We supply conference tables to offices and universities. Customers ask for a desk pop-up socket: a box let into the table top that stays shut and flat until someone needs power or a signal port, then opens at a press.

1. Volume is 30,000 a year. Factory cost with all leads: EUR 45 at most.
2. Our tops are already routed: a through cut-out of 226 x 112 mm with 6 mm corner radii, and a rebate 5 mm deep and 16 mm wide along each short end. The visible part may cover at most 300 x 135 mm. Fitters must fix the box without opening it.
3. Shut, it stands no more than 4 mm above the table. The lid is flush with its surround within 0.5 mm, with a gap of 0.3 to 0.8 mm all round. Apart from the leads and their ends, nothing hangs more than 80 mm below the table surface.
4. Two mains outlets, 250 V and 10 A each, each on its own cord with an IEC C14 plug. They take US flat blades (12.7 mm apart), European round pins (19 mm) and UK pins (22.2 mm).
5. One each of VGA, HDMI, USB-A and 3.5 mm audio, and two RJ45 Cat 5e. Each continues to a matching socket on a lead, at least 200 mm below the table surface. A tug on a lead must not reach its connector.
6. One finger opens it with at most 20 N. It then rises unaided in 1 to 3 seconds. The ports face a seated user, 30 to 50 degrees above horizontal. One hand shuts it with at most 25 N.
7. Open, it stays put under 50 N on a mains plug, in or out, and 35 N on a USB plug, the most the standard allows.
8. Life is 20,000 openings in dry meeting rooms.
9. Touchable metal is earthed, live metal stays 3 mm from it, and insulation round live metal is UL 94 V-0.
10. We make electrical fittings. We have moulding, die casting, presses, extrusion cutting, milling, turning, welding, painting and plating, with suppliers for springs, cables, connectors, electronics and fasteners.

---

**What the table and the plugs fix**

The cut-out allows a box of 222 x 108 mm with 2 mm clearance on each side. Eight ports need a face about 58 mm high, so depth is the scarce dimension.

Two load cases size the moving part. A mains plug pushes or pulls with 50 N, and a USB plug pushes with up to 35 N. Neither may fold the lid, yet one hand must close it with 25 N.

**Tilt the ports, do not raise them**

A block that rises straight up would travel about 58 mm. Within 80 mm of depth that leaves some 20 mm of guide for a block 189 mm long, which jams when pushed at one end.

A fixed sloping panel under a flap needs no flexing leads. But its lowest port would lie about 33 mm down a well, where fingers must follow the plug.

I hang the ports on a steel carrier under the lid and swing both by 45 degrees. The ports then face 40 degrees above horizontal, and the centre of the lowest one is 6 mm above the frame. At 35 degrees of swing it would be 5 mm below the frame's top.

**A pivot that lets the rear edge out**

With a pivot straight below the lid's rear edge, that edge would start level and strike the frame after 0.5 mm. I put the axis 9.5 mm behind the opening and 21 mm down. The edge then moves up and back, over an eased frame edge.

**Springs between a plug and a hand**

The carrier's face leans back 5 degrees, so mains plugs push only 3.7 mm below the pivot: 50 N gives 0.18 N m. The USB port pushes 19 mm below it: 35 x 0.019 = 0.67 N m. Without the lean that lever is 25 mm. The springs would have to be stronger, and would use up most of the closing margin.

Weight takes an estimated 0.17 N m when open, so the springs must give 0.84 N m there. I use two torsion springs of 1.7 mm wire, 8.7 mm mean diameter and 22.6 turns. Each has a rate of 206,000 x 1.7⁴ / (10.8 x 8.7 x 22.6) = 810 N mm a turn. Wound 195 degrees when open, the pair gives 0.88 N m; at 240 degrees, shut, 1.08 N m.

Less 0.25 N m of weight, that is 11 N at the lid's front edge, 74 mm from the axis. Leads and latch bring the estimate to 21 N. A bought one-way rotary damper slows the opening and runs free on closing. Its shaft is also the right-hand pivot.

**A button, not a push-to-open lid**

A push-to-open latch would release whenever someone leans on the lid. A separate oval button avoids that.

It moves 2.8 mm. A 35 degree wedge under it draws a catch back by 2.8 x tan 35° = 1.96 mm. The catch's nose sits 1.4 mm in the lid, so it clears by over 0.5 mm. The wedge's tip ends the stroke in the middle, so a press near one end also works.

**One outlet for three plug families**

Each outlet has a front and a back of V-0 polycarbonate, clamped on the carrier by two screws. Flat, round and rectangular pins share one pair of openings. Behind them are three contacts of 0.8 mm phosphor bronze. Paired leaves grip pins, and a finger presses flat blades. Earth leaves stand 6.7 mm higher than the pole leaves, so earth makes first.

**Eight leads that bend at every opening**

Each lead leaves through its own strain relief bushing in the floor, so it bends in one wide loop. Ready-made VGA, HDMI and USB leads serve the cost aim better than wiring those sockets here, but their moulded ends are up to 37.5 mm across. These pass through one 38 mm hole, and the leads slide along slots to their bushings. A plug then closes the hole.

A clip on each outlet's back holds the mains cord's sheath, so no core flexes at a terminal.

**Processes that suit 30,000 a year**

- **Frame and lid: zinc die castings, painted.** Hinge lugs, latch housing and screw ledges come in the same shot. Milled aluminium would need separate brackets or a blank 28 mm thick, and too much machine time for EUR 45. Casting asks for draft, walls near 2 mm and one slide, for the lid's pocket. The catch is also cast zinc.
- **Box: 1 mm steel, in three pressings.** A folded floor with two walls takes two ends with 12 mm spot-welded laps. The ends carry ears that lie in the table's rebates.
- **Carrier: one pressing of 1.5 mm steel,** with a cheek at each end and an 11 mm flange along the bottom to stiffen the face.
- **Outlets, network bezels and button: mouldings.** The bezels snap in and hold standard keystone jacks. The button is acetal, cored from below: solid, it would be about 5 mm thick and its top would sink. Its ends, over the legs, are still that thick and may sink; the first mouldings must show how much.
- **Small metal pieces:** contacts and retainer are stamped, the hinge shaft is cut from bar and the springs are coiled.

Leads, jacks, adapters, damper, shims, bushings, clips, terminals and fasteners are bought.

**Putting it together**

1. Lay button, catch and return spring in the upturned frame and screw on the retainer.
2. Thread the leads through the box, which lies beside the work.
3. Build the outlets on the carrier, connect the cords, and fit the jacks and sockets.
4. Swing the carrier into the frame. Slip in the right-hand shim, then fit the damper, its pin and the lid.
5. Put in the springs slack and the left-hand shim, then the shaft and its clips. Wind each fixed leg onto its hook.
6. Screw frame to box through the sunken ledges, which the shut lid hides. Close each bushing at the mark on its lead.
7. Test swing, latch, earth, insulation and ports.

The fitter drives four M4 screws up through the table into nuts in the ears, with the box shut.

**Check against the brief**

- **Volume and cost:** not costed. Castings without separate brackets, folded steel and ready-made leads serve the aim, but a costing with adapters must show EUR 45 or less before release.
- **Fit:** met on nominal sizes. The body is 222 x 108 mm, the flange 264 x 118 mm of the 300 x 135 mm allowed, and the ears sit 5 mm below the table surface. The body's square corners clear the 6 mm radii by only 6 - 4√2 = 0.34 mm, so they must be cut back, or the buyer asked for the routing's tolerance.
- **Height above the table:** met, 3.3 mm at the button against 4 mm.
- **Depth:** met, 70.9 mm at the mains bushings' heads, of 80 mm.
- **Flush lid:** to be tested. Play at the catch allows 0.25 mm before casting tolerances.
- **Gap:** missed at the rear. It is 0.5 mm at the sides when centred. Without shims the carrier would float about 0.4 mm each way, so one side could close to 0.1 mm. A 0.3 mm shim on the pivot at each lug cuts that float to 0.1 mm, to leave 0.4 mm. Where a casting strays, a thinner or thicker shim goes in; how much of the 0.4 mm the castings' own spread takes must be measured. At the eased rear edge the gap is 3.5 mm or more at the top. Will the buyer accept that?
- **Mains plugs:** met for the three pin spacings, 12.7, 19 and 22.2 mm; 10 A to be tested for heating. European plugs with side earth clips get no earth. One clip sits past the carrier's end and the other over the earth holes, so no contact fits there. So two earthed adapters to UK pins, not in the model yet, are to come with each box, and a warning printed on the carrier above each outlet calls for them. Nothing stops such a plug going in without one, unearthed, so a front that bars it must be worked out. A BS 546 5 A plug may not enter, as its earth hole is 20.5 mm from the poles and the pin 22.2 mm. There are no shutters. Both outlets need them, opened only by two pins at once; it must still be shown that they fit above the pole leaves.
- **Signal ports and lead reach:** met, 240 mm or more below the table, where 200 mm is asked.
- **Tug on a lead:** to be tested. The signal bushings are rated at 60 or 100 N.
- **Opening force:** to be tested. I estimate 10 to 14 N greased, but a zinc button could need up to 40 N if the latch ran dry. The button is therefore acetal, but the catch still rubs metal on metal, so the grease must last: the latch must also meet 20 N after 20,000 openings.
- **Opening time:** to be tested, about 1.5 seconds estimated.
- **Port angle:** met, 40 degrees, within 30 to 50.
- **Closing force:** to be tested, 21 N estimated.
- **Plug loads:** to be tested. The springs hold about 37 N at the USB port, a thin margin. Their tolerance and set could use it up, so stronger ones must be worked out within the closing force. A relief corner of the carrier should start to yield near 61 N on an outlet.
- **20,000 openings:** to be tested. The VGA lead bends to 2.7 diameters and the mains cords to about 3, where leads that flex usually get 4 or more. The HDMI, USB and audio leads are sure only of R15, or 2.6, 3.6 and 3.9 diameters, and the network leads of R22, or 3.9. All these need loops of at least 4 diameters; the bushings' new places have to be worked out. The VGA lead's mark and the left mains cord's must be set within 1 mm.
- **Earthing:** to be tested on every box: links join outlets, carrier and box, and screws on bare seats earth lid and frame. A zinc button, painted all over, would have no link; the acetal one needs none.
- **Live clearance:** to be tested, 3.3 mm estimated.
- **V-0 insulation:** met for the outlets' mouldings by the grade chosen; to be tested for the sleeves of the bought terminals, the cords' insulation and the C14 plugs.

Two costs of these choices remain. Zinc and steel bring the mass to an estimated 1.9 kg with leads, which is heavy to hold while fitting. Nothing seals the lid, so a spilled drink runs in. Four 6 mm drains in the floor's corners let it out, and no terminal stands over them. Hoods over the terminals must still keep it off live metal, as a spill test must prove; their shape has to be worked out round the cores and clips.

**Open points**

The model below has none of these changes yet.

- Release waits for shutters, hoods, fronts that bar plugs with side earth clips, stronger springs, wider loops for all eight leads, and the costing.
- It also waits for the buyer's answer on the rear gap, the adapters and, unless the box's corners are cut back, the routing's tolerance.

design.py (build123d, millimetres) builds the pieces and their assembly, and ends with product, the parts list, where each made piece names the folder of its shop programs. Its other words: bodies: what moves as one, the first standing still; joins: how the copies of a body hold; joints: a tree, each at 0 in the pose drawn; after: joints that move first; stops: copies that meet at the end of a range; followers: pushed along until they touch; springs: their two ends; cables: drawn only; order: each copy with the way it comes from, and how far; show: about six seconds of the product at work; stands: false if it is held, hung or bolted down; mounted: what a wall, door or bench holds; slack: loose by nature, but captive; yearly: how many are made in a year; spec: the ratings, loads, sizes and flows of such a product; turn: leaves its place by turning. Part 1 of 2:

FILE: design.py
"""Pop-up desk socket box: two mains outlets and six signal ports under a sprung, damped lid."""
from math import cos, degrees, radians, sin, tan

from build123d import *


# Frame, box and latch are drawn with the frame's top on z = 0; the lid likewise, shut; the carrier with its face upright.
DESK = 345
DRAFT, PLASTIC_DRAFT = 1.5, 0.6
M3, M3_CLEAR, M3_CORE, STUD_D, CLINCH_D = 3, 3.4, 2.5, 4, 4.2

# Frame
FLANGE_L, FLANGE_W, FLANGE_T, FLANGE_R, FLANGE_BEVEL = 264, 118, 2.5, 8, 1.5
OPEN_L, OPEN_FRONT, OPEN_REAR, OPEN_DRAFT = 212, -28, 37, 2
OPEN_W, OPEN_Y = OPEN_REAR - OPEN_FRONT, (OPEN_REAR + OPEN_FRONT) / 2
LEDGE_X, LEDGE_TOP, LEDGE_UNDER, LEDGE_SCREW_X = 98, -8, -10.5, 102
WALL, ROOT_R = 2, 0.4  # ribs and walls of the castings
EASE_W, EASE_H, EASE_R, PAD = 3, 1, 1, 5  # the eased rear edge and the lid's stop pads
RIB_Y, RIB_L, RIB_H = 51.6, 194, 5.5  # ribs that enter the box

# Hinge
SWING, FULL_SWING = 38, 45
PIVOT_Y, PIVOT_Z = 46.5, -21  # behind the opening, so that the lid's rear edge lifts
SHAFT_D, SHAFT_END, SHAFT_CHAMFER, BEARING_D = 6, 101, 0.4, 6.1
LUG_X, LUG_T, LUG_FRONT, LUG_REAR, LUG_UNDER = 97.75, 6, 38.2, 51.7, -28  # outside the cheeks
INNER_LUG_X, SHAFT_TIP = 53, 59  # the shaft runs from the left lug to this one; the damper is the right-hand pivot
E_GROOVE, E_OUTER, E_T, GROOVE_W = 4, 9, 0.7, 0.75  # DIN 6799 clips, one each side of the inner lug
GROOVE_XS = [INNER_LUG_X + side * (LUG_T + 1) / 2 for side in (-1, 1)]
SHIM_D, SHIM_T = 12, 0.3  # between the cheeks and the outer lugs; they centre the lid
DAMPER_L, DAMPER_D, DAMPER_FLAT = 28, 12, 2
ARM_R, ARM_ANGLE, ARM_T, ARM_BOSS_D, ARM_BOSS_L = 14, 15, 2.5, 6.6, 9  # the damper's ear
ARM_AT = (PIVOT_Y - ARM_R * cos(radians(ARM_ANGLE)), PIVOT_Z - ARM_R * sin(radians(ARM_ANGLE)))
PIN_D, PIN_L = 2.5, 12  # ISO 8752 spring pin in the right lug: a cotter on the flat of the damper's shaft
PIN_Z = PIVOT_Z - DAMPER_FLAT - PIN_D / 2
TAPPER_PILOT = 2.3  # for 2.9 tapping screws
WIRE, COIL_R, COIL_PITCH, COIL_TURNS, PRELOAD = 1.7, 4.35, 1.8, 22, 195
FIXED_LEG, LIFT_LEG = 17.5, 30  # the lifting legs lie parallel to the lid
COIL_ANGLE = COIL_TURNS * 360 + 270 - SWING
COIL_L = COIL_PITCH * COIL_ANGLE / 360
LIFT_XS = [-42, 42]  # where the springs bear on the lid

# Lid
GAP, LID_T, LID_EDGE, LID_TIP, LID_BEVEL, LID_CHAMFER = 0.5, 2, 4.5, 0.6, 11, 0.3
LID_L, LID_FRONT, LID_REAR = OPEN_L - 2 * GAP, OPEN_FRONT + GAP, OPEN_REAR - GAP
POCKET_W, POCKET_TOP, POCKET_FLOOR, POCKET_DEEP = 15, -1.3, -3.55, 2.2
LIP_W, LIP_UNDER, LIP_LAND, LIP_RAMP = 18, -5.5, 0.3, 30  # the lip that cams the catch aside
LID_SCREW_YS, LID_SCREW_Z, LID_LUG_L = [-3, 21], -7.5, 5.5
LID_RIBS = [(21, 116, 8), (27, 176, 4.5)]  # y, length, depth: the long one passes behind the outlets' terminals
OVERTRAVEL = 0.6  # below flush, so that the catch can snap in

# Latch; its ramps and guides are greased
BUTTON_L, BUTTON_W, BUTTON_Y, BUTTON_PROUD = 28.5, 9.5, -39, 0.8
STROKE, WEDGE_ANGLE, PLAY = 2.8, 35, 0.2
SLOPE = tan(radians(WEDGE_ANGLE))
THROW = STROKE * SLOPE
SHOULDER_L, SHOULDER_T = 33, 1.5
BUTTON_SKIN, CORE_W, CORE_X = 2, 3, 6.7  # the button's top, and the pockets under it
LEG_X, LEG_T, LEG_W, LEG_ROCK = 10.8, 2.4, 6, 2  # the button's legs, and their room to rock in the retainer
CATCH_W, CATCH_FRONT, CATCH_TOP, CATCH_UNDER = 14, -47.5, -7.4, -12.6
NOSE_TIP, NOSE_TOP, NOSE_UNDER, NECK_FRONT, NECK_REAR, HEEL = -26, -1.7, -3.5, -31.8, -29.4, -31
RAMP_Y, RAMP_REAR, WEDGE_W = -40.5, -34.5, 7  # the window with the ramp, on the catch's top
RETURN_WIRE, RETURN_D, RETURN_FREE, RETURN_COILS = 0.45, 4, 12.9, 8  # 4.3 N as fitted
RETURN_FROM, RETURN_TO, RETURN_Z = WALL / 2 - RIB_Y, -42, CATCH_UNDER + RETURN_D / 2 + 0.05
RETAINER_L, RETAINER_W, RETAINER_T, RETAINER_R, RETAINER_Y = 59, 21, 1.5, 3, -41.5
RETAINER_SCREW_X, BOSS_TAP, BOSS_DRILL = 24, 7.8, 8.7

# Box
BOX_L, BOX_W, BOX_UNDER, BOX_T = 222, 108, -67, 1
JIG_X, JIG_Z, JIG_D = 107.3, -29, 2
END_W, LAP = BOX_W - 2 * BOX_T, 12  # spot-welded laps
# The ears lie in a rebate in the desk. M4 screws as long as the desk asks come up through it into their nuts
EAR_TOP, EAR_OUT, EAR_FROM, EAR_TO, EAR_CORNER = -6.5, 16, 11, 51, (6, 10)
EAR_NUT_X, EAR_NUT_Y, EAR_NUT_D, TAB_W, TAB_END = 120, 33, 5.4, 14, 97.5
# Each lead leaves through a bushing of its own in the floor, so that it bends in one wide loop
NETWORK_ENTRIES, AUDIO_ENTRY = [(62, 44), (78, 36)], (30, 42)  # the lower jack's lead passes in front of the upper's
CORD_Y, CORD_XS = 23, [-22, 2]  # the mains cords arch inward, away from the carrier's cheeks
PASS_AT, PASS_D, SLOT_L, SLOT_ANGLES = (-58, 12), 38, 31, [55, 90, 125]  # moulded ends pass this hole, and their leads slide into slots
CORD_BUSH, LEAD_BUSH, THIN_BUSH = (12, 10.8, 6.8, 16), (11.1, 10, 6, 15), (8, 7.3, 3.8, 12)  # hole, flats, cord, length
BOX_STUD, TIE_HOLE, TIE_HOLE_D = (-30, 10), (-4, 10), 4.8  # the earth bond comes from the right cheek, clear of the hole plug
DRAINS, DRAIN_D = [(x, y) for x in (-100, 100) for y in (-40, 40)], 6  # outside the carrier's cheeks

# Carrier; places on its face are (x, z)
CARRIER_L, CARRIER_T, FACE_Y, CARRIER_UNDER, CARRIER_FLANGE = 189, 1.5, -20.5, -60.5, 11
LEAN, LEAN_AT = 5, (FACE_Y + 2 * CARRIER_T, -LID_T)  # the face leans back, so that mains plugs push toward the pivot
CHEEK_X = CARRIER_L / 2 - CARRIER_T
SKIRT_L, RELIEF_W, RELIEF_Z = 160, 2.5, -56  # the lower flange's length and its reliefs
STOP_FROM, STOP_TO, STOP_OUT, HUB_R = -21, -9, 8.5, 5.5
CHEEK_CORNER, CHEEK_THROAT, CHEEK_STUD = (26, -LID_T), (24, -15.8), (20, -30)
OUTLET_X, OUTLET_Z = 68.8, -30.2
VGA_AT, AUDIO_AT, HDMI_AT, USB_AT = (-27.3, -18.5), (0, -18.5), (-17.6, -32.6), (-17.6, -45.7)
BEZEL_ATS = [(28.2, -20.3), (28.2, -45.5)]
POST_PITCH, EAR_PITCH, AUDIO_NECK = 25, 30, 8  # DE-15 posts; eared HDMI and USB sockets; M8 x 0.75 neck

# Outlet, with the carrier's face on z = 0 and the earth hole toward +x
OUTLET_W, OUTLET_H, OUTLET_T, OUTLET_BEVEL, RIM_LAND = 43, 40, 2.5, 3, 1
WINDOW_W, WINDOW_H, WINDOW_R, SPIGOT_H, SPIGOT_T = 38, 35, 4.5, 3.5, 1.5
POLE_X = -11
US_Y, EURO_Y, UK_Y, UK_EARTH = 6.35, 9.5, 11.1, 22.2  # NEMA 5-15, CEE 7/16 and BS 1363 pins
ROUND_EARTHS = [(0, 4.2), (5, 4.2), (12.6, 6), (20.5, 7.2)]  # from the poles' line, diameter; the first three for CEI 23-50, SN 441011 and NEMA 5-15
CUP_WALL, CUP_FLOOR, CUP_UNDER = 1.8, -27, -28.8
BARRIER_T, BARRIER_X, BARRIER_Y = 1.6, -3.6, 2
CHOCK_X, CHOCK_L, CHOCK_H = -8.1, 7.7, 3
KEEPER_T, KEEPER_L, KEEPER_H, KEEPER_OFF, KEEPER_Y = 1.4, 2.9, 6.7, 3.95, 12.2
BOSS_ATS, BOSS_D, BOSS_H = [(1.5, -11.5), (1.5, 11.5)], 6, 11
PILLAR_X, PILLAR_D, PILLAR_PILOT, PILLAR_H = -9, 7.6, 2.8, 16  # the pillar holds the cord's clip behind the terminals
LEAF_T, LEAF_R, LEAF_LEAD = 0.8, 1.6, 0.9
TAB_WIDE, TAB_L, DETENT_D, DETENT_AT = 6.3, 8.1, 1.65, 4  # DIN 46244 tab 6.3 x 0.8 with its detent hole
POLE_FROM, POLE_TO, POLE_LEAVES = 6.35, 14.55, [(7.15, 13.75)]  # along the contact's base
EARTH_FROM, EARTH_TO, EARTH_LEAVES = -2.9, 16.2, [(-2.5, 5.5), (7, 15.4)]
# From the base up: a leaf is bend, straight, bend, ...; a finger is straight, bend, straight, ...
POLE_LEAF = (90, 0.8, 16, 12.9, -51, 2.5)  # 2.1 apart: 10 N on a 3.8 pin, 420 MPa on a 5.1 pin
EARTH_LEAF = (90, 0.8, 11, 19.6, -51, 2.7)  # 1.9 apart, 6.5 ahead of the poles: 6 N on a 3.9 pin, 420 MPa on a 7.1 pin
POLE_FINGER = (0, -97.5, 13.4, 42.5, 1.3)  # presses a flat blade against the edges of the leaves with 13 N
EARTH_FINGER = (2.6, -81, 16.2, -55, 3.3, 87, 2)  # 7 and 5 N on the two small earth pins, 2 ahead of the poles
EARTH_FINGER_W = 3.8

# Network bezel, with the carrier's face on z = 0
BEZEL_W, BEZEL_H, BEZEL_T, BEZEL_BEVEL = 29, 21.4, 2, 2
JACK_X, JACK_W, JACK_H, JACK_FACE = -3, 16, 14.5, 0.8  # keystone face 16 x 14.5
SIGHT_X, SIGHT_W, SIGHT_H = -3.5, 11.3, 13.6
LABEL_X, LABEL_W, LABEL_H, LABEL_DEEP = 8.3, 6.5, 15, 0.4
KEY_W, KEY_H, KEY_T, KEY_HOOK = 19.3, 14.7, 1.6, 8.2  # keystone opening 19.3 x 14.7 in a 1.6 panel, 8.2 behind the jack's face
KEY_X, KEY_Z = JACK_X + (KEY_W - JACK_W) / 2 - 0.05, JACK_FACE - KEY_HOOK
TUNNEL_W, TUNNEL_H, TUNNEL_L, TUNNEL_PLAY = 23.7, 17.3, 10.2, 0.4
TONGUE_W, TONGUE_L, TONGUE_SLOT, BARB, BARB_PLAY = 5, 8.2, 1.1, 0.7, 0.3

# Bought leads and fittings
VGA_SHELL, VGA_OUT, VGA_L, POST_D = (17, 14.2, 7.9, 2.4), 6, 30, 2.85  # DE-15 socket; 4-40 posts
HDMI_SHELL, HDMI_L = (15, 5.55, 2.3, 0.7), 38  # HDMI type A, opening 14 x 4.55
USB_SHELL, USB_L = (13.1, 5.7), 34  # USB type A, opening 12.5 x 5.1
SOCKET_DEEP, AUDIO_L, SLEEVE_L, KEYSTONE_L = 8.5, 15, 47, 35
PLUG_L, PLUG_H, SHROUD_L, PLUG_BODY_L, PLUG_MOUTH = 73, 20, 23, 52, 17
WASHER_T, SMALL_WASHER_T = 0.5, 0.4  # DIN 6798 washers M4 and M3
RING_T, RING_L, BARREL_Z, FLAG_Z, FLAG_OUT = 0.8, 18.3, 2, -10.5, 11  # crimp terminals
TIE_LOOP, TIE_OFF = 2.6, 4.7
CLIP_D, CLIP_W, CLIP_T, CLIP_LEGS, CLIP_ARM, CLIP_ANGLE = 6, 10, 1.2, 2.6, 11, 15  # the P-clip squeezes the cord's sheath

MIN_Z, MAX_Z = (Align.CENTER, Align.CENTER, Align.MIN), (Align.CENTER, Align.CENTER, Align.MAX)
UNDERSIDE = Plane.XY.offset(-FLANGE_T)
DOWN = (0, 0, -1)


def pair(x, y=0):
    return [(-x, y), (x, y)]


def turned(point, about, angle):
    p = Vector(about) + (Vector(point) - Vector(about)).rotate(Axis.Z, angle)
    return p.X, p.Y


def leaned(y, z):
    """Where a point of the lid lies on the carrier."""
    return turned((y, z), LEAN_AT, -LEAN)


def at_stop(y, z):
    """Where a point of the frame lies on the carrier when the lid is fully open."""
    return leaned(*turned((y, z), (PIVOT_Y, PIVOT_Z), FULL_SWING))


def strip(start, heading, t, r, *runs):
    """The section of a bent strip, from its middle line: straight, bend, straight, ..."""
    with BuildSketch() as section:
        with BuildLine():
            edge = PolarLine(start, runs[0], heading)
            for angle, length in zip(runs[1::2], runs[2::2]):
                edge = JernArc(edge @ 1, edge % 1, r + t / 2, angle)
                edge = Line(edge @ 1, edge @ 1 + edge % 1 * length)
        trace(line_width=t)
    return section.sketch


def dee(wide, narrow, high, r):
    """The outline of a D-sub shell."""
    with BuildSketch() as outline:
        Polygon((-narrow / 2, -high / 2), (narrow / 2, -high / 2), (wide / 2, high / 2), (-wide / 2, high / 2), align=None)
        fillet(outline.vertices(), r)
    return outline.sketch


def keyed(w, h, cut, r):
    """A rectangle with its upper corners cut off: the outline of HDMI and C14."""
    with BuildSketch() as outline:
        Rectangle(w, h)
        chamfer(outline.vertices().group_by(Axis.Y)[-1], cut)
        fillet(outline.vertices(), r)
    return outline.sketch


# ---- Castings

def opening():
    with BuildPart() as room:
        with BuildSketch():
            with Locations((0, OPEN_Y)):
                RectangleRounded(OPEN_L, OPEN_W, 0.8)
        extrude(amount=-LEDGE_TOP, dir=DOWN, taper=OPEN_DRAFT)
    return room.part


def nose_groove():
    with BuildPart() as room:
        with BuildSketch(UNDERSIDE):
            with Locations((0, OPEN_FRONT - 3)):
                Rectangle(CATCH_W + 2 * PLAY, 8)
        extrude(amount=FLANGE_T + NOSE_TOP + PLAY, taper=3)
    return room.part


def frame_casting():
    housing_h = -FLANGE_T - CATCH_UNDER
    channel_front = CATCH_FRONT - THROW - PLAY
    with BuildPart() as frame:
        with BuildSketch(UNDERSIDE):
            RectangleRounded(FLANGE_L, FLANGE_W, FLANGE_R)
        extrude(amount=FLANGE_T)
        chamfer(frame.edges().group_by(Axis.Z)[-1], FLANGE_BEVEL)
        with BuildSketch(UNDERSIDE):  # troughs that carry the ledges
            width = OPEN_L / 2 + WALL - LEDGE_X + 0.4
            with Locations(*pair(LEDGE_X - 0.2 + width / 2, OPEN_Y)):
                RectangleRounded(width, OPEN_W + 2 * WALL, 1)
        extrude(amount=-FLANGE_T - LEDGE_UNDER, dir=DOWN, taper=DRAFT)
        with BuildSketch(UNDERSIDE):
            with Locations((0, -RIB_Y), (0, RIB_Y)):
                RectangleRounded(RIB_L, WALL, 0.6)
        extrude(amount=RIB_H, dir=DOWN, taper=DRAFT)
        underside = frame.faces().filter_by(Plane.XY).sort_by(Axis.Z)[-2]
        fillet([edge for wire in underside.inner_wires() for edge in wire.edges()], ROOT_R)
        with BuildSketch(UNDERSIDE):  # hooks: a spring's fixed leg is wound past the point, and drops into the notch
            with Locations(*[(x - COIL_L, PIVOT_Y - COIL_R) for x in LIFT_XS]):
                Polygon((-1, -4), (1, -4), (2.8, -1.6), (2.8, 0.5), (1.7, 0.5), (0, -1.2), (-1.7, 0.5), (-2.8, 0.5), (-2.8, -1.6), align=None)
        extrude(amount=RIB_H, dir=DOWN, taper=DRAFT)
        with BuildSketch(UNDERSIDE):  # latch housing
            with Locations((0, BUTTON_Y)):
                Rectangle(SHOULDER_L + 2 * (PLAY + WALL), BUTTON_W + 2 * (PLAY + WALL))
                Rectangle(CATCH_W + 2 * (PLAY + WALL), RIB_Y + WALL / 2 + BUTTON_Y, align=(Align.CENTER, Align.MAX))
                Rectangle(SHOULDER_L + 2 * PLAY, BUTTON_W + 2 * PLAY, mode=Mode.SUBTRACT)
            with Locations((0, channel_front)):
                Rectangle(CATCH_W + 2 * PLAY, 20, align=(Align.CENTER, Align.MIN), mode=Mode.SUBTRACT)
            with Locations((0, RETURN_FROM + 0.2)):
                Rectangle(RETURN_D + PLAY, 5, align=(Align.CENTER, Align.MIN), mode=Mode.SUBTRACT)
        extrude(amount=housing_h, dir=DOWN, taper=DRAFT)
        with BuildSketch(UNDERSIDE):  # a roof holds the catch's tail down
            with Locations((0, BUTTON_Y - BUTTON_W / 2 - 2 * PLAY)):
                with Locations(*pair(CATCH_W / 2 - 0.5)):
                    Rectangle(4, BUTTON_Y - BUTTON_W / 2 - channel_front, align=(Align.CENTER, Align.MAX))
        extrude(amount=-FLANGE_T - CATCH_TOP - PLAY, dir=DOWN, taper=DRAFT)
        with BuildSketch(UNDERSIDE):  # bosses for the retainer, ribbed to the housing
            with Locations((RETAINER_SCREW_X, RETAINER_Y)):
                Circle(M3 + 0.3)
                Rectangle(RETAINER_SCREW_X - SHOULDER_L / 2 - WALL / 2, WALL, align=(Align.MAX, Align.CENTER))
            mirror(about=Plane.YZ)
        extrude(amount=housing_h, dir=DOWN, taper=DRAFT)
        with BuildSketch(UNDERSIDE):  # hinge lugs
            with Locations(*[(x, (LUG_FRONT + LUG_REAR) / 2) for x in (-LUG_X, INNER_LUG_X, LUG_X)]):
                RectangleRounded(LUG_T, LUG_REAR - LUG_FRONT, 0.8)
        extrude(amount=-FLANGE_T - LUG_UNDER, dir=DOWN, taper=0.6)
        add(opening(), mode=Mode.SUBTRACT)
        with BuildSketch(Plane.YZ):  # the rear edge is eased for the lid's tip
            Polygon((OPEN_REAR - EASE_W, -2 * EASE_H), (OPEN_REAR + EASE_W, 0), (OPEN_REAR - EASE_W, 0), align=None)
        extrude(amount=OPEN_L / 2, both=True, mode=Mode.SUBTRACT)
        with BuildSketch(Plane.YZ):  # and rounded underneath, where the leads pass
            with Locations((OPEN_REAR - 0.1 + EASE_R, EASE_R - FLANGE_T)):
                Rectangle(2 * EASE_R, 2 * EASE_R, align=(Align.MAX, Align.MAX))
                Circle(EASE_R, mode=Mode.SUBTRACT)
        extrude(amount=CHEEK_X, both=True, mode=Mode.SUBTRACT)
        with BuildSketch(Plane.XY.offset(LEDGE_TOP)):  # pads that stop the lid
            with Locations(*pair(OPEN_L / 2 - PAD / 2, OPEN_FRONT + PAD / 2)):
                RectangleRounded(PAD + WALL, PAD + WALL, 1)
        extrude(amount=-LEDGE_TOP - LID_EDGE - OVERTRAVEL, taper=3)
        add(nose_groove(), mode=Mode.SUBTRACT)
        with BuildSketch(UNDERSIDE):
            with Locations((0, BUTTON_Y)):
                Ellipse(BUTTON_L / 2 + PLAY - 0.02, BUTTON_W / 2 + PLAY - 0.02)
        extrude(amount=FLANGE_T, mode=Mode.SUBTRACT)
        with Locations(*pair(LEDGE_SCREW_X)):
            Hole(M3_CLEAR / 2)
    return frame.part


def make_frame():
    with BuildPart() as frame:
        add(frame_casting())
        with Locations(Location((0, PIVOT_Y, PIVOT_Z), (0, 90, 0))):
            Hole(BEARING_D / 2)
        with Locations(Location((LUG_X, LUG_REAR, PIN_Z), (-90, 0, 0))):
            Hole(PIN_D / 2, LUG_REAR - LUG_FRONT)
        with Locations(*[(x, y, CATCH_UNDER) for x, y in pair(RETAINER_SCREW_X, RETAINER_Y)]):
            Cylinder(M3 / 2, BOSS_TAP, align=MIN_Z, mode=Mode.SUBTRACT)
            Cylinder(M3_CORE / 2, BOSS_DRILL, align=MIN_Z, mode=Mode.SUBTRACT)
    return frame.part

def lid_casting():
    rib_y, seat_z = LID_RIBS[0][0], PIVOT_Z + COIL_R + WIRE / 2
    inside = Plane.XY.offset(-LID_T)
    with BuildPart() as lid:
        with BuildSketch():
            with Locations((0, OPEN_Y)):
                RectangleRounded(LID_L, LID_REAR - LID_FRONT, 0.6)
        extrude(amount=LID_EDGE, dir=DOWN, taper=OPEN_DRAFT)
        chamfer(lid.edges().group_by(Axis.Z)[-1], LID_CHAMFER)
        with BuildSketch(Plane.XY.offset(-LID_EDGE)):  # hollow underneath, with a rim on three sides
            with Locations((0, OPEN_Y + WALL)):
                RectangleRounded(LID_L - 2 * WALL, LID_REAR - LID_FRONT, 1)
        extrude(amount=LID_EDGE - LID_T, taper=5, mode=Mode.SUBTRACT)
        fillet(lid.edges().filter_by_position(Axis.Z, -LID_T - 0.01, -LID_T + 0.01).filter_by_position(Axis.Y, LID_FRONT, LID_REAR - 1), ROOT_R)
        with BuildSketch(Plane.YZ):  # the bevel that lets the rear edge ride over the frame
            Polygon((LID_REAR, -LID_TIP), (LID_REAR - LID_BEVEL, -LID_EDGE), (LID_REAR, -LID_EDGE), align=None)
        extrude(amount=LID_L / 2, both=True, mode=Mode.SUBTRACT)
        with BuildSketch(inside):  # the lip under the catch pocket
            with Locations((0, LID_FRONT + LID_T * tan(radians(OPEN_DRAFT)))):
                Rectangle(LIP_W, POCKET_DEEP + WALL, align=(Align.CENTER, Align.MIN))
        extrude(amount=-LID_T - LIP_UNDER, dir=DOWN, taper=OPEN_DRAFT)
        with BuildSketch(Plane.YZ):  # its ramp
            high = POCKET_FLOOR - LIP_LAND - LIP_UNDER
            with Locations((LID_FRONT + 0.1, LIP_UNDER)):
                Polygon((0, 0), (high * tan(radians(LIP_RAMP)), 0), (0, high), align=None)
        extrude(amount=LIP_W / 2, both=True, mode=Mode.SUBTRACT)
        with Locations((0, LID_FRONT, POCKET_FLOOR)):
            Box(POCKET_W, 2 * POCKET_DEEP, POCKET_TOP - POCKET_FLOOR, align=MIN_Z, mode=Mode.SUBTRACT)
        for y, length, depth in LID_RIBS:
            with BuildSketch(inside):  # stiffening rib
                with Locations((0, y)):
                    RectangleRounded(length, WALL, 0.6)
            extrude(amount=depth, dir=DOWN, taper=DRAFT)
        fillet(lid.faces().filter_by(Plane.XY).sort_by(SortBy.AREA)[-2].inner_wires().edges(), ROOT_R)
        with BuildSketch(inside):  # lugs for the cheeks' screws
            with Locations(*[p for y in LID_SCREW_YS for p in pair(CHEEK_X - LID_LUG_L / 2, y)]):
                RectangleRounded(LID_LUG_L, 6.2, 0.8)
        extrude(amount=-LID_T - LID_SCREW_Z + 2.8, dir=DOWN, taper=1)
        with BuildSketch(inside):  # seats for the springs' lifting legs, with V notches
            with Locations(*[(x, rib_y) for x in LIFT_XS]):
                Rectangle(8, WALL + 1)
        extrude(amount=-LID_T - seat_z + 2.2, dir=DOWN, taper=DRAFT)
        with BuildSketch(Plane.XZ.offset(-rib_y)):
            with Locations(*[(x, seat_z) for x in LIFT_XS]):
                Polygon((-0.5, 0), (-3, -3), (3, -3), (0.5, 0), align=None)
        extrude(amount=WALL, both=True, mode=Mode.SUBTRACT)
    return lid.part


def make_lid():
    with BuildPart() as lid:
        add(lid_casting())
        with Locations(*[Location((x, y, LID_SCREW_Z), (0, 90, 0)) for y in LID_SCREW_YS for x, _ in pair(CHEEK_X)]):
            Hole(M3 / 2, LID_LUG_L + 1)
    return lid.part


def make_button():
    under, tip = -FLANGE_T - SHOULDER_T, CATCH_UNDER + STROKE
    ramp_y = RAMP_Y - BUTTON_Y
    with BuildPart() as button:
        with BuildSketch(UNDERSIDE):
            Ellipse(BUTTON_L / 2, BUTTON_W / 2)
        extrude(amount=FLANGE_T + BUTTON_PROUD)
        fillet(button.edges().sort_by(Axis.Z)[-1], 0.7)
        with BuildSketch(UNDERSIDE):
            RectangleRounded(SHOULDER_L, BUTTON_W + 0.1, 1)
        extrude(amount=SHOULDER_T, dir=DOWN, taper=DRAFT)
        with BuildSketch(Plane.XY.offset(under)):  # legs run in the retainer, and take the wedge's thrust
            with Locations(*pair(LEG_X)):
                RectangleRounded(LEG_T, LEG_W, 0.8)
        extrude(amount=under - CATCH_UNDER + RETAINER_T, dir=DOWN, taper=1)
        with BuildSketch(Plane.YZ):  # the wedge draws the catch; its tip ends the stroke on the retainer, wherever the finger presses
            Polygon(*[(ramp_y + (CATCH_TOP - z) * SLOPE, z) for z in (under, tip)], (1.8, tip), (2, under), align=None)
        extrude(amount=WEDGE_W / 2, both=True)
        draft([f for f in button.faces().filter_by(Axis.X) if abs(f.center().X) < WEDGE_W], Plane.XY.offset(under).reverse(), DRAFT)
        with BuildSketch(Plane.XY.offset(tip)):  # cored from below, so that its top sinks less; the ends over the legs stay thick, and the wedge becomes two webs
            with Locations((0, -0.5)):
                Rectangle(CORE_W, 7)
            with Locations(*pair(CORE_X)):
                Rectangle(CORE_W, 5)
        extrude(amount=BUTTON_PROUD - BUTTON_SKIN - tip, taper=PLASTIC_DRAFT, mode=Mode.SUBTRACT)
    return button.part


def spring_pocket():
    with BuildPart() as room:
        with BuildSketch(Plane.XY.offset(CATCH_UNDER)):
            with Locations((0, RETURN_TO + 0.05)):
                Rectangle(RETURN_D + 0.5, 6, align=(Align.CENTER, Align.MAX))
        extrude(amount=RETURN_D + 0.3, taper=DRAFT * 2)
    return room.part


def make_catch():
    ramp = NOSE_TOP - NOSE_UNDER - 0.3
    with BuildPart() as catch:
        with BuildSketch(Plane.YZ) as side:
            Polygon((CATCH_FRONT, CATCH_UNDER), (HEEL, CATCH_UNDER), (NECK_REAR, NOSE_UNDER), (NOSE_TIP, NOSE_UNDER),
                    (NOSE_TIP, NOSE_TOP - ramp), (NOSE_TIP - ramp, NOSE_TOP), (NECK_FRONT + 0.2, NOSE_TOP),
                    (NECK_FRONT, CATCH_TOP), (CATCH_FRONT + 0.2, CATCH_TOP), align=None)
            fillet(side.vertices().sort_by_distance((NECK_FRONT, CATCH_TOP))[0], ROOT_R)
        extrude(amount=CATCH_W / 2 + 0.15, both=True)
        draft(catch.faces().filter_by(Axis.X), Plane.XY.offset(CATCH_UNDER), 1)
        with BuildSketch(Plane.YZ):  # the window with the ramp
            Polygon((RAMP_Y, CATCH_TOP), (RAMP_Y + (CATCH_TOP - CATCH_UNDER) * SLOPE, CATCH_UNDER), (RAMP_REAR, CATCH_UNDER), (RAMP_REAR + 0.2, CATCH_TOP), align=None)
        extrude(amount=WEDGE_W / 2 + 1.6, both=True, mode=Mode.SUBTRACT)
        draft(catch.faces().filter_by(Axis.X), Plane.XY.offset(CATCH_TOP), DRAFT)
        add(spring_pocket(), mode=Mode.SUBTRACT)
    return catch.part


# ---- Pressings

def retainer_holes():
    with BuildSketch() as holes:
        with Locations(*pair(RETAINER_SCREW_X)):
            Circle(M3_CLEAR / 2)
        with Locations(*pair(LEG_X, BUTTON_Y - RETAINER_Y)):
            RectangleRounded(LEG_T + 2 * LEG_ROCK, LEG_W + 0.1, 0.8)
    return holes.sketch


def make_retainer():
    with BuildPart() as plate:
        with BuildSketch():
            RectangleRounded(RETAINER_L, RETAINER_W, RETAINER_R)
            add(retainer_holes(), mode=Mode.SUBTRACT)
        extrude(amount=RETAINER_T)
    return plate.part


def entries():
    """The place on the floor and the bushing of each lead: VGA, HDMI, USB, two networks, audio and two mains cords."""
    slotted = [Pos(PASS_AT) * Rot(0, 0, a - 90) * Pos(0, SLOT_L) for a in SLOT_ANGLES]
    plain = [Pos(at) for at in (*NETWORK_ENTRIES, AUDIO_ENTRY)] + [Pos(x, CORD_Y) for x in CORD_XS]
    return list(zip(slotted + plain, [LEAD_BUSH, LEAD_BUSH, THIN_BUSH] * 2 + [CORD_BUSH] * 2))


def floor_holes():
    with BuildSketch() as holes:
        for place, (hole, flats, *_) in entries():
            with BuildSketch(mode=Mode.PRIVATE) as entry:
                Circle(hole / 2)
                Rectangle(hole, flats, mode=Mode.INTERSECT)
            add(place * entry.sketch)
        for place, (_, _, cord, _) in entries()[:len(SLOT_ANGLES)]:
            with Locations(place):
                Rectangle(cord + 0.4, SLOT_L, align=(Align.CENTER, Align.MAX))
        with Locations(PASS_AT):
            Circle(PASS_D / 2)
        with Locations(BOX_STUD):
            Circle(STUD_D / 2)
        with Locations(TIE_HOLE):
            Circle(TIE_HOLE_D / 2)
        with Locations(*DRAINS):
            Circle(DRAIN_D / 2)
    return holes.sketch


def make_box_body():
    wall = -FLANGE_T - BOX_UNDER - 2 * BOX_T
    with BuildPart() as box:
        with BuildSketch(Plane.YZ):
            add(strip(((BOX_T - BOX_W) / 2, -FLANGE_T), -90, BOX_T, BOX_T, wall, 90, BOX_W - 4 * BOX_T, 90, wall))
        extrude(amount=BOX_L / 2, both=True)
        with BuildSketch(Plane.XY.offset(BOX_UNDER)):
            add(floor_holes())
        extrude(amount=BOX_T, mode=Mode.SUBTRACT)
        with Locations(*[Location((x, 0, z), (90, 0, 0)) for x, z in pair(JIG_X, JIG_Z)]):
            Hole(JIG_D / 2)
    return box.part


def make_box_end():
    t, outer = BOX_T, BOX_L / 2
    foot, ear_root, tab_root = BOX_UNDER + t, EAR_TOP - 2 * t, LEDGE_UNDER - 2 * t
    with BuildPart() as end:
        with BuildSketch(Plane.YZ.offset(outer)):
            with Locations((0, foot)):
                Rectangle(2 * EAR_TO, ear_root - foot, align=(Align.CENTER, Align.MIN))
            with Locations((0, tab_root - t)):
                Rectangle(2 * EAR_FROM, 10, align=(Align.CENTER, Align.MIN), mode=Mode.SUBTRACT)
        extrude(amount=-t)
        with BuildSketch(Plane.XY.offset(foot + 2 * t)):  # laps
            add(strip((outer - LAP, (t - END_W) / 2), 0, t, t, LAP - 2 * t, 90, END_W - 4 * t, 90, LAP - 2 * t))
        extrude(amount=tab_root - t - foot - 2 * t)
        for y in (EAR_TO, -EAR_FROM):
            with BuildSketch(Plane.XZ.offset(-y)):  # ears
                add(strip((outer - t / 2, ear_root - t), 90, t, t, t, -90, EAR_OUT - t))
            extrude(amount=EAR_TO - EAR_FROM)
        with BuildSketch():  # their outer corners are cut off
            out, back = EAR_CORNER
            with Locations((outer + EAR_OUT, EAR_TO)):
                Polygon((0, 0), (-out, 0), (0, -back), align=None)
            mirror(about=Plane.XZ)
        extrude(amount=ear_root, mode=Mode.SUBTRACT)
        with BuildSketch(Plane.XZ):  # the tab under the frame's ledge
            add(strip((outer - t / 2, tab_root - t), 90, t, t, t, 90, outer - 2 * t - TAB_END))
        extrude(amount=TAB_W / 2, both=True)
        with Locations((LEDGE_SCREW_X, 0)):
            Hole(CLINCH_D / 2)
        with Locations((EAR_NUT_X, -EAR_NUT_Y), (EAR_NUT_X, EAR_NUT_Y)):
            Hole(EAR_NUT_D / 2)
    return end.part


def cheek_outline():
    """In (y, z): cut away behind the lid's screws to clear the frame, and slanted below to lie level on the stops."""
    toe, heel = [at_stop(y, LEDGE_UNDER + CARRIER_T) for y in (STOP_FROM - 2, STOP_TO + 3)]
    hub = [leaned(PIVOT_Y + HUB_R * cos(radians(a)), PIVOT_Z + HUB_R * sin(radians(a))) for a in (-65, 90)]
    throat, corner = leaned(*CHEEK_THROAT), leaned(*CHEEK_CORNER)
    with BuildSketch() as cheek:
        Polygon((FACE_Y, -LID_T), (FACE_Y, toe[1]), toe, heel, *hub, throat, corner, LEAN_AT, align=None)
        fillet([cheek.vertices().sort_by_distance(p)[0] for p in (throat, corner)], CARRIER_T)
        with Locations(leaned(PIVOT_Y, PIVOT_Z)):
            Circle(HUB_R)
    return cheek.sketch


def cheek_holes(side):
    with BuildSketch() as holes:
        with Locations(leaned(PIVOT_Y, PIVOT_Z)):
            Circle(BEARING_D / 2)
        with Locations(*[leaned(y, LID_SCREW_Z) for y in LID_SCREW_YS]):
            Circle(M3_CLEAR / 2)
        if side > 0:  # for the damper's ear
            with Locations(leaned(*ARM_AT)):
                Circle(M3_CLEAR / 2)
        with Locations(leaned(*CHEEK_STUD)):
            Circle(STUD_D / 2)
    return holes.sketch


def face_holes():
    with BuildSketch() as holes:
        with Locations(*pair(OUTLET_X, OUTLET_Z)):
            RectangleRounded(WINDOW_W, WINDOW_H, WINDOW_R)
        with Locations(*[(x + KEY_X, z) for x, z in BEZEL_ATS]):
            RectangleRounded(TUNNEL_W + TUNNEL_PLAY, TUNNEL_H + TUNNEL_PLAY, 0.6)
        with Locations(VGA_AT):
            add(dee(19, 15.8, 9.2, 2.5))
            with Locations(*pair(POST_PITCH / 2)):
                Circle(1.55)
        with Locations(HDMI_AT):
            add(keyed(18.5, 9.2, 3.5, 1))
        with Locations(USB_AT):
            RectangleRounded(16.5, 9, 2)
        with Locations(HDMI_AT, USB_AT):
            with Locations(*pair(EAR_PITCH / 2)):
                Circle(1.2)
        with Locations(AUDIO_AT):
            Circle(AUDIO_NECK / 2 + 0.1)
    return holes.sketch


def make_carrier():
    t, cheek_l = CARRIER_T, PIVOT_Y + HUB_R - FACE_Y
    with BuildPart() as carrier:
        with BuildSketch():
            add(strip((-CHEEK_X - t / 2, FACE_Y + 2 * t + cheek_l), -90, t, t, cheek_l, 90, CARRIER_L - 4 * t, 90, cheek_l))
        extrude(amount=CARRIER_UNDER - 5)
        with BuildSketch(Plane.YZ):
            add(cheek_outline())
        extrude(amount=CARRIER_L / 2, both=True, mode=Mode.INTERSECT)
        with Locations((0, FACE_Y, RELIEF_Z)):
            Box(SKIRT_L + 2 * RELIEF_W, 4 * t, 10, align=MAX_Z, mode=Mode.SUBTRACT)
        with BuildSketch(Plane.YZ):  # the lower flange stiffens the face
            add(strip((FACE_Y + t / 2, CARRIER_UNDER + 2 * t + 10), -90, t, t, 10, 90, CARRIER_FLANGE - 2 * t))
        extrude(amount=SKIRT_L / 2, both=True)
        slant = radians(FULL_SWING - LEAN)
        across = Plane((0, *at_stop(STOP_TO, LEDGE_UNDER + t)), (1, 0, 0), (0, -cos(slant), -sin(slant)))
        with BuildSketch(across):  # stop tabs
            for side in (-1, 1):
                add(strip((side * (CHEEK_X + t / 2), t), -90, t, t, t, side * 90, STOP_OUT - t))
        extrude(amount=STOP_TO - STOP_FROM)
        with BuildSketch(Plane.XZ.offset(-FACE_Y)):
            add(face_holes())
        extrude(amount=-t, mode=Mode.SUBTRACT)
        for side in (-1, 1):
            with BuildSketch(Plane.YZ):
                add(cheek_holes(side))
            extrude(amount=side * CARRIER_L / 2, mode=Mode.SUBTRACT)
    return carrier.part


def contact(start, end, leaves, leaf, finger, finger_w):
    """A base along x on z = 0, with a finger up from its start, a tab down from its end, and pairs of leaves that rise from its sides."""
    middle = LEAF_T / 2
    with BuildPart() as part:
        with BuildSketch(Plane.XZ):
            add(strip((start, middle), 0, LEAF_T, LEAF_R, end - start, -90, TAB_L))
        extrude(amount=TAB_WIDE / 2, both=True)
        chamfer(part.edges().group_by(Axis.Z)[0].filter_by(Axis.X), LEAF_LEAD)
        with Locations(Location((end, 0, DETENT_AT - LEAF_R - TAB_L), (0, 90, 0))):
            Hole(DETENT_D / 2)
        with BuildSketch(Plane.XZ):
            add(strip((end, middle), 180, LEAF_T, LEAF_R, end - start + finger[0], *finger[1:]))
        extrude(amount=finger_w / 2, both=True)
        for near, far in leaves:
            with BuildSketch(Plane.YZ.offset(near)):
                add(strip((0, middle), 0, LEAF_T, LEAF_R, TAB_WIDE / 2, *leaf))
                mirror(about=Plane.YZ)
            extrude(amount=far - near)
            corners = part.edges().filter_by_position(Axis.X, near - 0.01, near + 0.01).group_by(Axis.Z)[-1]
            chamfer(corners, LEAF_LEAD)  # they lead a flat blade past the leaves
    return part.part


def make_pole_contact():
    return contact(POLE_FROM, POLE_TO, POLE_LEAVES, POLE_LEAF, POLE_FINGER, TAB_WIDE)


def make_earth_contact():
    return contact(EARTH_FROM, EARTH_TO, EARTH_LEAVES, EARTH_LEAF, EARTH_FINGER, EARTH_FINGER_W)


# ---- Mouldings

def face_plate(w, h, t, bevel):
    with BuildPart() as plate:
        for z, inset in ((0, 0), (RIM_LAND, 0), (t, bevel)):
            with BuildSketch(Plane.XY.offset(z)):
                RectangleRounded(w - 2 * inset, h - 2 * inset, 0.5)
        loft(ruled=True)
    return plate.part


def make_outlet_front():
    with BuildPart() as front:
        add(face_plate(OUTLET_W, OUTLET_H, OUTLET_T, OUTLET_BEVEL))
        with BuildSketch():  # the spigot lines the carrier's window and enters the back
            RectangleRounded(WINDOW_W - 2 * PLAY, WINDOW_H - 2 * PLAY, WINDOW_R)
            offset(amount=-SPIGOT_T, mode=Mode.SUBTRACT)
        extrude(amount=SPIGOT_H, dir=DOWN, taper=1)
        with BuildSketch():  # keepers stand over the poles' leaves; the plate itself keeps the earth's
            with Locations((POLE_X, -KEEPER_Y), (POLE_X, KEEPER_Y)):
                with Locations(*pair(KEEPER_OFF)):
                    Rectangle(KEEPER_L, KEEPER_T)
        extrude(amount=KEEPER_H, dir=DOWN, taper=PLASTIC_DRAFT)
        with BuildSketch():
            with Locations(*BOSS_ATS):
                Circle(BOSS_D / 2 + 0.1)
                Circle(TAPPER_PILOT / 2, mode=Mode.SUBTRACT)
        extrude(amount=BOSS_H, dir=DOWN, taper=PLASTIC_DRAFT)
        with BuildSketch(Plane.YZ.offset(POLE_X + 0.5)):  # the slots narrow inward, to centre flat blades
            with Locations((US_Y, 0)):
                Polygon((-1.05, 0), (0.95, 0), (1.15, OUTLET_T), (-1.45, OUTLET_T), align=None)
            mirror(about=Plane.YZ)
        extrude(amount=4.2, both=True, mode=Mode.SUBTRACT)
        with BuildSketch():
            with Locations((POLE_X + 0.2, EURO_Y)):
                Circle(2.75)
            with Locations((POLE_X, UK_Y - 0.15)):
                Rectangle(4.6, 7.5)
            mirror(about=Plane.XZ)
            for x, d in ROUND_EARTHS:
                with Locations((POLE_X + x, 0)):
                    Circle(d / 2)
            with Locations((POLE_X + UK_EARTH, 0)):
                Rectangle(8.6, 4.5)
                Rectangle(10, 2, align=(Align.MAX, Align.CENTER))
        extrude(amount=OUTLET_T, mode=Mode.SUBTRACT)
    return front.part

def make_outlet_back():
    rim, floor = Plane.XY.offset(-CARRIER_T), Plane.XY.offset(CUP_FLOOR)
    with BuildPart() as back:
        with BuildSketch(rim):
            RectangleRounded(WINDOW_W + 2 * CUP_WALL, WINDOW_H + 2 * CUP_WALL, WINDOW_R + CUP_WALL)
        extrude(amount=-CARRIER_T - CUP_UNDER, dir=DOWN, taper=PLASTIC_DRAFT)
        with BuildSketch(rim):
            RectangleRounded(WINDOW_W, WINDOW_H, WINDOW_R)
        extrude(amount=-CARRIER_T - CUP_FLOOR, dir=DOWN, taper=PLASTIC_DRAFT, mode=Mode.SUBTRACT)
        with BuildSketch(floor):  # a barrier round each pole
            with Locations((BARRIER_X, BARRIER_Y)):
                Rectangle((WINDOW_W + CUP_WALL) / 2 + BARRIER_X, BARRIER_T, align=(Align.MAX, Align.MIN))
                Rectangle(BARRIER_T, (WINDOW_H + CUP_WALL) / 2 - BARRIER_Y, align=(Align.MAX, Align.MIN))
            mirror(about=Plane.XZ)
        extrude(amount=-CUP_FLOOR - SPIGOT_H - 0.2, taper=0.5)
        with BuildSketch(floor):  # a chock keeps the three contacts in their places
            with Locations((CHOCK_X, 0)):
                Rectangle(BARRIER_T, CHOCK_L, align=(Align.MAX, Align.CENTER))
        extrude(amount=CHOCK_H, taper=PLASTIC_DRAFT)
        with BuildSketch(floor):
            with Locations(*BOSS_ATS):
                Circle(BOSS_D / 2 + 0.2)
        extrude(amount=-CUP_FLOOR - BOSS_H, taper=PLASTIC_DRAFT)
        with BuildSketch(Plane.XY.offset(-BOSS_H)):
            with Locations(*BOSS_ATS):
                Circle(M3_CLEAR / 2)
        extrude(amount=-BOSS_H - CUP_UNDER, dir=DOWN, taper=PLASTIC_DRAFT, mode=Mode.SUBTRACT)
        with BuildSketch(Plane.XY.offset(CUP_UNDER)):
            with Locations((PILLAR_X, 0)):
                Circle(PILLAR_D / 2)
                Circle(PILLAR_PILOT / 2 - 0.12, mode=Mode.SUBTRACT)
        extrude(amount=PILLAR_H, dir=DOWN, taper=PLASTIC_DRAFT)
        with BuildSketch(floor):  # slots for the tabs
            reach = LEAF_R + LEAF_T
            with Locations((POLE_X, POLE_TO + reach / 2), (POLE_X, -POLE_TO - reach / 2)):
                Rectangle(TAB_WIDE + PLAY, reach + PLAY)
            with Locations((EARTH_TO + reach / 2, 0)):
                Rectangle(reach + PLAY, TAB_WIDE + PLAY)
        extrude(amount=CUP_UNDER - CUP_FLOOR, mode=Mode.SUBTRACT)
    return back.part


def jack_room():
    """Between the side walls and the two bars that the keystone hooks over, and on into the face plate."""
    with BuildPart() as room:
        with BuildSketch(Plane.XY.offset(-TUNNEL_L)):
            with Locations((KEY_X, 0)):
                Rectangle(TUNNEL_W + 1, KEY_H + 0.25)
        extrude(amount=TUNNEL_L, taper=PLASTIC_DRAFT)
        with BuildSketch(Plane.XY.offset(KEY_Z)):
            with Locations((KEY_X, 0)):
                Rectangle(TUNNEL_W + 2, TUNNEL_H)
                Rectangle(KEY_W, TUNNEL_H, mode=Mode.SUBTRACT)
        extrude(amount=-KEY_T, mode=Mode.SUBTRACT)
        with BuildSketch(Plane.XZ):
            with Locations((KEY_X - KEY_W / 2, 0)):
                Polygon((0, 0), (JACK_W + 0.9, 0), (JACK_W + 0.15, JACK_FACE), (0, JACK_FACE), align=None)
        extrude(amount=KEY_H / 2, both=True)
    return room.part


def make_bezel():
    with BuildPart() as bezel:
        add(face_plate(BEZEL_W, BEZEL_H, BEZEL_T, BEZEL_BEVEL))
        with Locations((LABEL_X, 0, BEZEL_T)):
            Box(LABEL_W, LABEL_H, LABEL_DEEP, align=MAX_Z, mode=Mode.SUBTRACT)
        with Locations((SIGHT_X, 0)):
            Box(SIGHT_W, SIGHT_H, BEZEL_T, align=MIN_Z, mode=Mode.SUBTRACT)
        with BuildSketch():
            with Locations((KEY_X, 0)):
                RectangleRounded(TUNNEL_W, TUNNEL_H, 0.8)
        extrude(amount=TUNNEL_L, dir=DOWN, taper=PLASTIC_DRAFT)
        add(jack_room(), mode=Mode.SUBTRACT)
        catch_z = -CARRIER_T - BARB_PLAY
        with BuildSketch(Plane.XZ):  # a slot round each tongue
            with Locations((KEY_X, -TONGUE_L)):
                Rectangle(TONGUE_W + 2 * TONGUE_SLOT, TONGUE_L, align=(Align.CENTER, Align.MIN))
                Rectangle(TONGUE_W, TONGUE_L + catch_z, align=(Align.CENTER, Align.MIN), mode=Mode.SUBTRACT)
        extrude(amount=TUNNEL_H, both=True, mode=Mode.SUBTRACT)
        with BuildSketch(Plane.YZ.offset(KEY_X)):  # the tongues' barbs snap behind the carrier
            side = TUNNEL_H / 2
            Polygon((side - 0.5, catch_z), (side - 0.5, -5), (side - 0.1, -5), (side + BARB, catch_z - 0.5), (side + BARB, catch_z), align=None)
            mirror(about=Plane.YZ)
        extrude(amount=TONGUE_W / 2, both=True)
    return bezel.part


# ---- Hinge

def make_shaft():
    """Along z, which is the product's x."""
    with BuildPart() as shaft:
        with Locations((0, 0, -SHAFT_END)):
            Cylinder(SHAFT_D / 2, SHAFT_END + SHAFT_TIP, align=MIN_Z)
        chamfer(shaft.edges().filter_by(GeomType.CIRCLE), SHAFT_CHAMFER)
        with Locations(*[(0, 0, x - GROOVE_W / 2) for x in GROOVE_XS]):
            add(ring(2 * SHAFT_D, E_GROOVE, GROOVE_W), mode=Mode.SUBTRACT)
    return shaft.part


def make_damper_case():
    """Along -x from the cheek, with its ear toward -y. It slows the opening to about 1.5 seconds, and runs free on closing."""
    ear = (-ARM_R, 0)
    with BuildPart() as case:
        with BuildSketch(Plane.YZ):
            Circle(DAMPER_D / 2)
        extrude(amount=-DAMPER_L)
        with BuildSketch(Plane.YZ):
            with Locations(ear):
                Circle(ARM_BOSS_D / 2)
        extrude(amount=-ARM_BOSS_L)
        with BuildSketch(Plane.YZ):
            Polygon((-ARM_R, 0.5 - ARM_BOSS_D / 2), (0, 0.5 - DAMPER_D / 2), (0, DAMPER_D / 2 - 0.5), (-ARM_R, ARM_BOSS_D / 2 - 0.5), align=None)
        extrude(amount=-ARM_T)
        with Locations(Location((0, *ear), (0, 90, 0))):
            Hole(M3 / 2)
        with Locations(Rot(0, 90, 0)):
            Hole(BEARING_D / 2, DAMPER_L - WALL)
    return case.part


def make_damper_rotor():
    """Its shaft stands out along +x, with the flat downward."""
    with BuildPart() as rotor:
        with BuildSketch(Plane.YZ.offset(SHAFT_END - CHEEK_X)):
            Circle(SHAFT_D / 2)
        extrude(amount=CHEEK_X - SHAFT_END - DAMPER_L + WALL + 0.1)
        chamfer(rotor.edges().sort_by(Axis.X)[-1], SHAFT_CHAMFER)
        with Locations((LUG_X - LUG_T / 2 - CHEEK_X, 0, -DAMPER_FLAT)):
            Box(2 * LUG_T, SHAFT_D, SHAFT_D, align=(Align.MIN, Align.CENTER, Align.MAX), mode=Mode.SUBTRACT)
    return rotor.part


def make_lift_spring():
    """Along z, as it sits with the lid open; the fixed leg points to -y."""
    with BuildPart() as spring:
        with BuildLine() as path:
            coil = Helix(COIL_PITCH, COIL_L, COIL_R)
            leg = Line(coil @ 0 - (0, FIXED_LEG), coil @ 0)
            Line(coil @ 1, coil @ 1 + Vector(0, LIFT_LEG).rotate(Axis.Z, COIL_ANGLE))
        with BuildSketch(Plane(leg @ 0, z_dir=leg % 0)):
            Circle(WIRE / 2)
        sweep(path=path.wire())
    return spring.part


def make_return_spring():
    with BuildPart() as spring:
        Cylinder(RETURN_D / 2, RETURN_TO - RETURN_FROM, align=MIN_Z)
        Hole(RETURN_D / 2 - RETURN_WIRE)
    return spring.part


# ---- Bought leads. Each socket bears on the carrier's back at z = 0 and faces +z.

def hood(wide, high, straight, neck, length, boot):
    """An overmoulded body with grip ribs, which narrows to a round boot."""
    with BuildPart() as body:
        with BuildSketch(Plane.XZ):
            Polygon((-wide / 2, 0), (-wide / 2, -straight), (-boot / 2 - 1, -neck), (boot / 2 + 1, -neck), (wide / 2, -straight), (wide / 2, 0), align=None)
        extrude(amount=high / 2, both=True)
        fillet(body.edges().filter_by_position(Axis.Z, -neck, -1), 1.2)
        with Locations(*[(0, side * high / 2, 4 - straight - 2.5 * k) for side in (-1, 1) for k in range(3)]):
            Box(wide / 2, 0.8, 1, mode=Mode.SUBTRACT)
        with Locations((0, 0, -neck)):
            Cone(boot / 2 - 0.5, boot / 2, length - neck, align=MAX_Z)
    return body.part


def eared(body, pitch, wide, deep, thread):
    with BuildPart() as part:
        add(body)
        with BuildSketch():
            SlotCenterToCenter(pitch, wide)
        extrude(amount=-deep)
        with Locations(*pair(pitch / 2)):
            Cylinder(thread / 2, deep, align=MAX_Z, mode=Mode.SUBTRACT)
    return part.part


def shell(outline, wall, z0, z1):
    with BuildPart() as part:
        with BuildSketch(Plane.XY.offset(z0)):
            add(outline)
            offset(amount=-wall, mode=Mode.SUBTRACT)
        extrude(amount=z1 - z0)
    return part.part


def make_vga_body():
    with BuildPart() as body:
        add(eared(hood(21, 14, 15, 25, VGA_L, 9.5), POST_PITCH, 7, 13, POST_D))
        with BuildSketch():
            RectangleRounded(35, 14.4, 2)
            with Locations(*pair(POST_PITCH / 2)):
                Circle(POST_D / 2, mode=Mode.SUBTRACT)
        extrude(amount=-3.5)
        with BuildSketch():
            offset(dee(*VGA_SHELL), -0.5)
            with Locations(*[((k - 2) * 2.29 + (0.57 if row else -0.57), row * 1.98) for row in (-1, 0, 1) for k in range(5)]):
                Circle(0.55, mode=Mode.SUBTRACT)
        extrude(amount=VGA_OUT)
    return body.part


def make_vga_shell():
    return shell(dee(*VGA_SHELL), 0.5, 0, VGA_OUT)


def make_vga_post():
    with BuildPart() as post:
        with BuildSketch():
            RegularPolygon(2.4, 6, major_radius=False)
            Circle(POST_D / 2, mode=Mode.SUBTRACT)
        extrude(amount=4.8)
        Cylinder(2, 0.8, align=MIN_Z)
        Cylinder(POST_D / 2, 6, align=MAX_Z)
    return post.part


def make_hdmi_body():
    with BuildPart() as body:
        add(eared(hood(22, 12, 21, 31, HDMI_L, 9), EAR_PITCH, 7.5, 6, 2))
        extrude(keyed(*HDMI_SHELL), -SOCKET_DEEP, mode=Mode.SUBTRACT)
        with Locations((0, -0.2, -SOCKET_DEEP)):  # the tongue with its 19 contacts
            Box(11.3, 1.3, SOCKET_DEEP + 0.5, align=MIN_Z)
    return body.part


def make_hdmi_shell():
    return shell(keyed(*HDMI_SHELL), 0.5, -SOCKET_DEEP, CARRIER_T)


def make_usb_body():
    with BuildPart() as body:
        add(eared(hood(21, 11, 18, 28, USB_L, 8), EAR_PITCH, 7.5, 6, 2))
        Box(USB_SHELL[0], 12, SOCKET_DEEP - 1, align=MAX_Z, mode=Mode.SUBTRACT)
    return body.part


def make_usb_shell():
    with BuildSketch() as outline:
        RectangleRounded(*USB_SHELL, 0.6)
    with BuildPart() as part:
        add(shell(outline.sketch, 0.3, 1 - SOCKET_DEEP, CARRIER_T))
        with BuildSketch(Plane.XZ):  # spring fingers
            with Locations(*pair(3, -3)):
                Rectangle(2.8, 5)
                with Locations((0, -0.4)):
                    Rectangle(1.8, 4.2, mode=Mode.SUBTRACT)
        extrude(amount=USB_SHELL[1], both=True, mode=Mode.SUBTRACT)
    return part.part


def make_usb_tongue():
    with BuildPart() as tongue:
        with Locations((0, -0.95, 1 - SOCKET_DEEP)):
            Box(11.1, 1.85, SOCKET_DEEP - 0.3, align=MIN_Z)
    return tongue.part


def make_audio_jack():
    with BuildPart() as jack:
        Box(11, 10, AUDIO_L, align=MAX_Z)
        chamfer(jack.edges().filter_by(Axis.Z), 1.5)
        Cylinder(AUDIO_NECK / 2, 4, align=MIN_Z)
        with Locations((0, 0, 4)):
            CounterSinkHole(1.8, 2.4, 15)  # 3.5 mm stereo plug
    return jack.part


def make_audio_tail():
    """The hanging jack, with a shrunk sleeve over its solder tags."""
    with BuildPart() as tail:
        add(make_audio_jack())
        with BuildSketch(Plane.XZ):
            with Locations((0, -AUDIO_L)):
                Polygon((0, 0), (3.8, 0), (4.7, -4), (4.5, -10), (3, -24), (2.7, -SLEEVE_L), (0, -SLEEVE_L), align=None)
        revolve(axis=Axis.Z)
    return tail.part


def make_audio_nut():
    with BuildPart() as nut:
        Cylinder(5.2, 2, align=MIN_Z)
        Hole(AUDIO_NECK / 2)
        with Locations((0, 0, 2)):
            Box(12, 0.9, 1.6, rotation=(0, 0, 50), mode=Mode.SUBTRACT)
    return nut.part
